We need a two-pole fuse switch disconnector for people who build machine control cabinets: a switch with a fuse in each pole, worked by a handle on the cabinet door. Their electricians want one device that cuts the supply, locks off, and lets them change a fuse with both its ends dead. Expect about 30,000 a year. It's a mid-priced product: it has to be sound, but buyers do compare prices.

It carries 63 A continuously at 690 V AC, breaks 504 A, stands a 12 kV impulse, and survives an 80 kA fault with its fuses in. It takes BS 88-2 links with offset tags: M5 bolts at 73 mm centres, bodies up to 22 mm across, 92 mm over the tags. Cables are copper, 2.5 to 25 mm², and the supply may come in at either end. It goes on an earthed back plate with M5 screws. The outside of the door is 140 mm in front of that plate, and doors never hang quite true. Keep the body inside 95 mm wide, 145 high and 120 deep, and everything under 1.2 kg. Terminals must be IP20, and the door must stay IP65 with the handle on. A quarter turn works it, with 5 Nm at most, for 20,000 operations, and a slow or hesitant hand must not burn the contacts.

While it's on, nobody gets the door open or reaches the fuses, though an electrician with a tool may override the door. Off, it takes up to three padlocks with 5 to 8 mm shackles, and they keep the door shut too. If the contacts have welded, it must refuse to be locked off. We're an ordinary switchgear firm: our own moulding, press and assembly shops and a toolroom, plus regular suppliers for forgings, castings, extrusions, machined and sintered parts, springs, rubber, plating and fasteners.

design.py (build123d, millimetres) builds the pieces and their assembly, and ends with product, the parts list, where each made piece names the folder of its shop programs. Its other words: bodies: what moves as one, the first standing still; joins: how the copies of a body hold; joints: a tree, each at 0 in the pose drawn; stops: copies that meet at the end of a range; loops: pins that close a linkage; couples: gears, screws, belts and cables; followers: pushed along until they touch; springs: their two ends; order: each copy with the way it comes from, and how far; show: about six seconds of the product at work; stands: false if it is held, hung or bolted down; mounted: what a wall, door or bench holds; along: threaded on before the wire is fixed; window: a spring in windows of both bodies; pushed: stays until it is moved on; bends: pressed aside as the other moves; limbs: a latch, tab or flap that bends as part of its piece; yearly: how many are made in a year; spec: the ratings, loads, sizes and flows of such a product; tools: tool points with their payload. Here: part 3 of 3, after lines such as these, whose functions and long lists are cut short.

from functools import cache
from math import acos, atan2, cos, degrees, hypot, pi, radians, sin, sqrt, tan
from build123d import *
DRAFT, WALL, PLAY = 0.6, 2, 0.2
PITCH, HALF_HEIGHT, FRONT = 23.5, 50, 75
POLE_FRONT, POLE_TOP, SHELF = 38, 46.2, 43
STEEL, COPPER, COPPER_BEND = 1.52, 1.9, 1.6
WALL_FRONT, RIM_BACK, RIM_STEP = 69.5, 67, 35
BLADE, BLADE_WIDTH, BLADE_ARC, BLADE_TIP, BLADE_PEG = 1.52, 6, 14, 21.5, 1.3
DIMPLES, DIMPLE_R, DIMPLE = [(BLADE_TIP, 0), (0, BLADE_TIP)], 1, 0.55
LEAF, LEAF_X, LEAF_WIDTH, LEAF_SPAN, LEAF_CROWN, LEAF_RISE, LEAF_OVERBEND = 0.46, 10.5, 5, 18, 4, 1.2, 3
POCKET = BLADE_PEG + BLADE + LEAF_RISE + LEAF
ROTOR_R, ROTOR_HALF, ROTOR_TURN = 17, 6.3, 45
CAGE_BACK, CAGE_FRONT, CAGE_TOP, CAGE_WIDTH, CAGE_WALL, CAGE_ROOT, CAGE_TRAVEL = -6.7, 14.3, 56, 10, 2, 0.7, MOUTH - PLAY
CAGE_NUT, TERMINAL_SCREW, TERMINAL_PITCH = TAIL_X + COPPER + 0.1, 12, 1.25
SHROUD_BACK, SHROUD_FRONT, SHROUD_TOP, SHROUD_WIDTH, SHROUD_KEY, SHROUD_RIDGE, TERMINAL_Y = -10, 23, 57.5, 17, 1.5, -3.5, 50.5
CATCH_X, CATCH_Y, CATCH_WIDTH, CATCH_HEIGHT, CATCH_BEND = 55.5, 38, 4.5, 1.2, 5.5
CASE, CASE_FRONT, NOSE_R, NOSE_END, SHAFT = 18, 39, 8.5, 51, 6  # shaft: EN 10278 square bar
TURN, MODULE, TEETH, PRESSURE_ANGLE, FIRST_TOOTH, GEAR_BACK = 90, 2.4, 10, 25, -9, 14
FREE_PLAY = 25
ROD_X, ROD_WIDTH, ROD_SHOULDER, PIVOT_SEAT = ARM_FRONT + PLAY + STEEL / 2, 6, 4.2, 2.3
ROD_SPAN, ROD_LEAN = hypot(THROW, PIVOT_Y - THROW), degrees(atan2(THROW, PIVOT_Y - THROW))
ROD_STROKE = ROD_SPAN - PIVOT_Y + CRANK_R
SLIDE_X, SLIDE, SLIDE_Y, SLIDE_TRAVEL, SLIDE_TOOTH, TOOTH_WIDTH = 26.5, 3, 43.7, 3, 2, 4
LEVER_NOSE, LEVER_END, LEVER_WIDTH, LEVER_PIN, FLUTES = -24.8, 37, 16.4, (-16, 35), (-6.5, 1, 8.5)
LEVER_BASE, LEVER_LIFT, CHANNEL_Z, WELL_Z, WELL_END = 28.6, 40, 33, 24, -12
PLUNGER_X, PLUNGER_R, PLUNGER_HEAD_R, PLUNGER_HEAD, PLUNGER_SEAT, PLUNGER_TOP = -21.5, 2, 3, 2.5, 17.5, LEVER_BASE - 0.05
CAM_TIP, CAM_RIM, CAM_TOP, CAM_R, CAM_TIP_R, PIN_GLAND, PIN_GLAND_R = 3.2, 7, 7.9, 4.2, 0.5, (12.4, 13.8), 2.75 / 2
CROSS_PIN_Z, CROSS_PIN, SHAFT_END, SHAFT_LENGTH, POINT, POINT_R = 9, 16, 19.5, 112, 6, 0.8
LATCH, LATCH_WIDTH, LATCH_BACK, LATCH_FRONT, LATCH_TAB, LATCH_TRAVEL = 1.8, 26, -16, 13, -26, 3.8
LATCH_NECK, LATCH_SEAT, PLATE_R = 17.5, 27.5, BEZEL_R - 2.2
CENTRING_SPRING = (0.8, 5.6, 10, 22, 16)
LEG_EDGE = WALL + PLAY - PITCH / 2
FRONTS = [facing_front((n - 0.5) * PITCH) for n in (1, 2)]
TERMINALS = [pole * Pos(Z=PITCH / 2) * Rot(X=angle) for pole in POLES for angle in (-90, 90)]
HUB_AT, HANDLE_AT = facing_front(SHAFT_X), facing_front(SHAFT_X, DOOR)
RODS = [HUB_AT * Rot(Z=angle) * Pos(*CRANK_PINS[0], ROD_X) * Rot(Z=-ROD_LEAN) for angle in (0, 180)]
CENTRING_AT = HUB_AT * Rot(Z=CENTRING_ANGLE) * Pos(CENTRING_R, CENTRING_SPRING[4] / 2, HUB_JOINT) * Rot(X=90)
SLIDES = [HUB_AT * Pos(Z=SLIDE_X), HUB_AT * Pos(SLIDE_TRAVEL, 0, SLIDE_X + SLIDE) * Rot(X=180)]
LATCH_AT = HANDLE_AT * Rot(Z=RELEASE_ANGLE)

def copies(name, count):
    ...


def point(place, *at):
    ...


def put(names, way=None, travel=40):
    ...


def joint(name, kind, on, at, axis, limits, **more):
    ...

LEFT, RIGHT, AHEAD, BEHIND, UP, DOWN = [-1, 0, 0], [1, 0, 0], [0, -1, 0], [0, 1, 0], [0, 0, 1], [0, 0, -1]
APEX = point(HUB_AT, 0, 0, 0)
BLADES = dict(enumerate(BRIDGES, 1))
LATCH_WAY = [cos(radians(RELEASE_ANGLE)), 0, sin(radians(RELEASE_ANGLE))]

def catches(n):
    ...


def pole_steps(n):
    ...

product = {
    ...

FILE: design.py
    "joins": [
        # Welds are ultrasonic, and their melt ridges are not drawn
        *[[f"Rotor plug-{n}", f"Rotor socket-{n}", "weld"] for n in (1, 2)],
        *[[f"Window-{n}", f"Fuse cover-{n}", "weld"] for n in (1, 2)],
        *[[f"Crank pin-{n}", "Crank-1", "press"] for n in (1, 2)],
        *[[f"Keeper pin-{n}", f"Spring pivot-{n}", "press"] for n in (1, 2)],
        *[[f"Clinch nut-{2 * n - k}", f"{end} fuse contact-{n}", "press"] for n in (1, 2) for k, end in enumerate(("Lower", "Upper"))],
        *[[pin, foot, "press"] for pin, foot in zip(copies("Foot pin", 4), ("Foot-1", "Opposite foot-1", "Foot-2", "Opposite foot-2"))],
        *[[f"Foot pin-{n}", "Pole housing-1" if n < 3 else "Mechanism lid-1", "press"] for n in (1, 2, 3, 4)],
        ["Cross pin-1", "Shaft-1", "press"], ["Lever pin-1", "Padlock lever-1", "press"], ["Back plate-1", "Bezel-1", "weld"],
        ["Door gasket-1", "Back plate-1", "glue"], ["Release seal-1", "Bezel-1", "glue"],
    ],
    "joints": [
        joint("door", "slide", "frame", point(HANDLE_AT, 0, 0, 0), AHEAD, [0, 30], comes_out=True),
        joint("handle", "hinge", "door", APEX, BEHIND, [0, TURN], after={"hub": 0}),
        joint("crank", "hinge", "frame", APEX, BEHIND, [0, TURN]),
        joint("hub", "hinge", "crank", APEX, BEHIND, [-FREE_PLAY, FREE_PLAY], after={"handle": TURN / 2}),
        joint("wheel", "hinge", "frame", APEX, RIGHT, [0, TURN]),
        joint("rotor", "hinge", "frame", APEX, RIGHT, [0, ROTOR_TURN]),
        *[joint(f"blade {n}", "slide", "rotor", point(at, 6, 0, BLADE_PEG + BLADE / 2), list(at.z_axis.direction), [0, COPPER / 2 - BLADE_PEG + DIMPLE + 0.1])
          for n, at in BLADES.items()],
        *[joint(f"pivot {n}", "hinge", "frame", point(at, 0, ROD_SPAN, 0), AHEAD, [0, 2 * ROD_LEAN]) for n, at in enumerate(RODS, 1)],
        *[joint(f"rod {n}", "slide", f"pivot {n}", point(at, 0, ROD_SPAN, 0), list(at.y_axis.direction), [0, ROD_STROKE])
          for n, at in enumerate(RODS, 1)],
        *[joint(f"cage {n}", "slide", "frame", point(at, CAGE_FRONT, 0, TERMINAL_Y), AHEAD, [0, CAGE_TRAVEL]) for n, at in enumerate(TERMINALS, 1)],
        *[joint(f"clamp {n}", "screw", f"cage {n}", point(at, CAGE_FRONT, 0, TERMINAL_Y), BEHIND, [0, 360 * CAGE_TRAVEL / TERMINAL_PITCH],
                pitch=TERMINAL_PITCH) for n, at in enumerate(TERMINALS, 1)],
        *[joint(f"interlock {n}", "slide", "frame", point(at, -CASE, SLIDE_Y, 0), way, [-PLAY, SLIDE_TRAVEL + PLAY])
          for n, at, way in zip((1, 2), SLIDES, (RIGHT, LEFT))],
        *[joint(f"cover {n}", "slide", "frame", point(at, 0, 0, FRONT), AHEAD, [0, 55], comes_out=True,
                after={"door": 30, **catches(n)}, holds_by=[f"Fuse cover-{n}", f"Side wall-{n}"]) for n, at in enumerate(FRONTS, 1)],
        joint("lever", "hinge", "handle", point(HANDLE_AT, LEVER_PIN[0], 0, LEVER_PIN[1]), DOWN, [0, LEVER_LIFT]),
        joint("plunger", "slide", "handle", point(HANDLE_AT, PLUNGER_X, 0, PLUNGER_SEAT), BEHIND, [0, 4.3]),
        joint("lock pin", "slide", "door", point(HANDLE_AT, PLUNGER_X, 0, CAM_TOP), BEHIND, [0, 4]),
        joint("door latch", "slide", "door", point(LATCH_AT, 0, 0, WALL), LATCH_WAY, [0, LATCH_TRAVEL]),
    ],
    "limbs": [{"name": name, "of": f"Fuse cover-{n}", "box": [[-PITCH, y - 6, POLE_FRONT], [0, y + 6, RIM_BACK - PLAY]],
               "at": point(at, LEG_EDGE + 0.75, y, RIM_BACK - PLAY), "axis": DOWN, "range": [0, CATCH_BEND]}
              for n, at in enumerate(FRONTS, 1) for name, y in zip(catches(n), (CATCH_Y, -CATCH_Y))],
    "stops": [
        *[{"joint": "rotor", "at": end, "between": ["Driver-1", "Mechanism case-1"]} for end in (0, ROTOR_TURN)],
        {"joint": "crank", "at": 0, "between": ["Crank-1", "Mechanism lid-1"]},
        {"joint": "crank", "at": TURN, "between": ["Crank-1", "Mechanism case-1"]},
        *[{"joint": "hub", "at": end, "between": ["Hub-1", "Crank-1"]} for end in (-FREE_PLAY, FREE_PLAY)],
        *[{"joint": "lever", "at": end, "between": ["Padlock lever-1", "Grip-1"]} for end in (0, LEVER_LIFT)],
        *[{"joint": "door latch", "at": end, "between": ["Door latch-1", "Back plate-1"]} for end in (0, LATCH_TRAVEL)],
    ],
    "loops": [
        # The coupling drives the shaft by its cross pin, and leaves it when the door opens
        {"between": ["handle", "hub"], "type": "slot", "along": AHEAD, "at": point(HANDLE_AT, 0, CROSS_PIN / 2 - 2, CROSS_PIN_Z), "axis": UP},
        *[{"between": [f"rod {n}", "crank"], "at": point(at, 0, 0, 0), "axis": BEHIND} for n, at in enumerate(RODS, 1)],
    ],
    "couples": [
        {"follows": "wheel", "drive": "crank", "ratio": 1, "between": ["Bevel wheel-1", "Crank-1"]},
    ],
    "followers": [
        {"joint": "rotor", "between": ["Driver-1", "Bevel wheel-1"], "pushed": True},
        *[{"joint": f"blade {n}", "between": [f"Blade-{n}", f"{('Lower', 'Upper')[n % 2]} terminal-{(n + 3) // 4}"], "toward": -1} for n in BLADES],
        *[{"joint": f"interlock {n}", "between": [f"Interlock slide-{n}", f"Crank pin-{n}"], "pushed": True} for n in (1, 2)],
        *[{"joint": f"cage {n}", "between": [f"Terminal screw-{n}", f"{('Lower', 'Upper')[n % 2]} terminal-{(n + 1) // 2}"], "pushed": True}
          for n in (1, 2, 3, 4)],
        {"joint": "plunger", "between": ["Lock plunger-1", "Padlock lever-1"], "toward": -1},
        {"joint": "lock pin", "between": ["Lock pin-1", "Lock plunger-1"], "toward": -1},
        {"joint": "door latch", "between": ["Door latch-1", "Lock pin-1"], "toward": -1},
    ],
    "bends": [[f"Contact spring-{n}", f"Blade-{n}"] for n in BLADES],
    "springs": [
        *[{"copy": f"Contact spring-{n}", "from": ["rotor", point(at, LEAF_X, 0, POCKET)],
           "to": [f"blade {n}", point(at, LEAF_X, LEAF_SPAN / 2, BLADE_PEG + BLADE)]} for n, at in BLADES.items()],
        *[{"copy": f"Drive spring-{n}", "from": [f"rod {n}", point(at, 0, ROD_SHOULDER, 0)],
           "to": [f"pivot {n}", point(at, 0, ROD_SPAN - PIVOT_SEAT, 0)]} for n, at in enumerate(RODS, 1)],
        {"copy": "Centring spring-1", "from": ["crank", point(CENTRING_AT, 0, 0, 0)],
         "to": ["hub", point(CENTRING_AT, 0, 0, CENTRING_SPRING[4])], "window": True},
        {"copy": "Plunger spring-1", "from": ["handle", point(HANDLE_AT, PLUNGER_X, 0, PLUNGER_SEAT)],
         "to": ["plunger", point(HANDLE_AT, PLUNGER_X, 0, PLUNGER_TOP - PLUNGER_HEAD)]},
        {"copy": "Latch spring-1", "from": ["door latch", point(LATCH_AT, LATCH_NECK, 0, WALL + LATCH / 2)],
         "to": ["door", point(LATCH_AT, LATCH_SEAT, 0, WALL + LATCH / 2)]},
    ],
    "order": [
        # Contacts, gears and O-rings go in greased; the door screws go in on site, through the door
        *pole_steps(1), *pole_steps(2),
        *[{"group": f"cartridge {n}", "steps": [
            put(f"Spring rod-{n}"), *[put(f"{name}-{n}", list(at.y_axis.direction)) for name in ("Drive spring", "Spring pivot")],
            put(f"Keeper pin-{n}", BEHIND, 15)]} for n, at in enumerate(RODS, 1)],
        {"group": "snap drive", "steps": [
            put("Crank-1"), *[put(name, AHEAD) for name in ("@cartridge 1", "@cartridge 2", copies("Crank pin", 2),
                                                            copies("Interlock slide", 2), "Centring spring-1", "Hub-1")]]},
        {"group": "sealed pin", "steps": [put("Lock pin-1"), put("Pin O-ring-1", AHEAD, 5)]},
        {"group": "door handle", "steps": [
            put("Grip-1"), put("Plunger spring-1", AHEAD), put("Lock plunger-1", AHEAD), put("Padlock lever-1", AHEAD), put("Lever pin-1", UP),
            put("Bezel-1", BEHIND), put("Release seal-1", LEFT), put("@sealed pin", BEHIND),
            *[put(name, BEHIND) for name in ("O-ring-1", copies("Screw O-ring", 2), "Coupling-1", copies("Grip screw", 2), "Door latch-1")],
            {"put": ["Latch spring-1"], "from": BEHIND, "travel": 20},
            *[put(name, BEHIND) for name in ("Back plate-1", "Door gasket-1", copies("Door screw", 2))]]},
        *[{"group": f"cover {n}", "steps": [put(f"Fuse cover-{n}"), put(f"Window-{n}", BEHIND, 60)]} for n in (1, 2)],
        put("Mechanism case-1"), put("@pole 2", LEFT), put("@pole 1", LEFT),
        put(copies("Stack nut", 2), RIGHT), put(copies("Stack screw", 2), LEFT, 70),
        put("Driver-1", RIGHT), put("@snap drive", RIGHT, 80), put("Bevel wheel-1", RIGHT),
        put("Mechanism lid-1", RIGHT), put(copies("Case screw", 4), RIGHT),
        put(["Foot-1", "Opposite foot-1"], LEFT), put(["Foot pin-1", "Foot pin-2"], LEFT),
        put(["Foot-2", "Opposite foot-2"], RIGHT), put(["Foot pin-3", "Foot pin-4"], RIGHT),
        put(copies("Fuse link", 2), AHEAD), put(copies("Spring washer", 4), AHEAD), put(copies("Fuse screw", 4), AHEAD, 50),
        put("@cover 1", AHEAD, 55), put("@cover 2", AHEAD, 55),
        put("Shaft-1", AHEAD, 70), put("Set screw-1", DOWN, 15), put("Cross pin-1", UP), put("@door handle", AHEAD),
    ],
    "show": [
        {"move": {"handle": TURN / 2 + FREE_PLAY, "hub": FREE_PLAY}, "seconds": 1}, {"move": {"hub": FREE_PLAY - TURN / 2}, "seconds": 0.15},
        {"move": {"handle": TURN, "hub": 0}, "seconds": 0.4},
        {"move": {"handle": TURN / 2 - FREE_PLAY, "hub": -FREE_PLAY}, "seconds": 1}, {"move": {"hub": TURN / 2 - FREE_PLAY}, "seconds": 0.15},
        {"move": {"handle": 0, "hub": 0}, "seconds": 0.4},
        {"move": {"lever": LEVER_LIFT}, "seconds": 0.7}, {"move": {"lever": 0}, "seconds": 0.5},
        {"move": {"door": 30}, "seconds": 0.7}, {"move": catches(1), "seconds": 0.2}, {"move": {"cover 1": 55}, "seconds": 1},
    ],
    "stands": False,
    "mounted": [*copies("Foot", 2), *copies("Opposite foot", 2)],  # the door holds the bezel too
    "spec": {"volts": 690, "amps": 63, "hz": 50, "ka": 80, "bil_kv": 12, "watts_lost": 23, "ip": 20, "grams": 1000,
             "mates": [[f"{end} fuse contact-{n}", "BS 88 A3 fuse pad, M5 at 73"] for n in (1, 2) for end in ("Upper", "Lower")],
             "swap": {"pull": AHEAD, "grip": "Fuse link-1", "release": "cover 1", "live": False, "tools": True},
             "loads": [{"joint": "handle", "newton_metres": 5}],
             "work": [{"drive": "handle", "by": "hand", "out": "rotor", "travel": ROTOR_TURN}]},
}
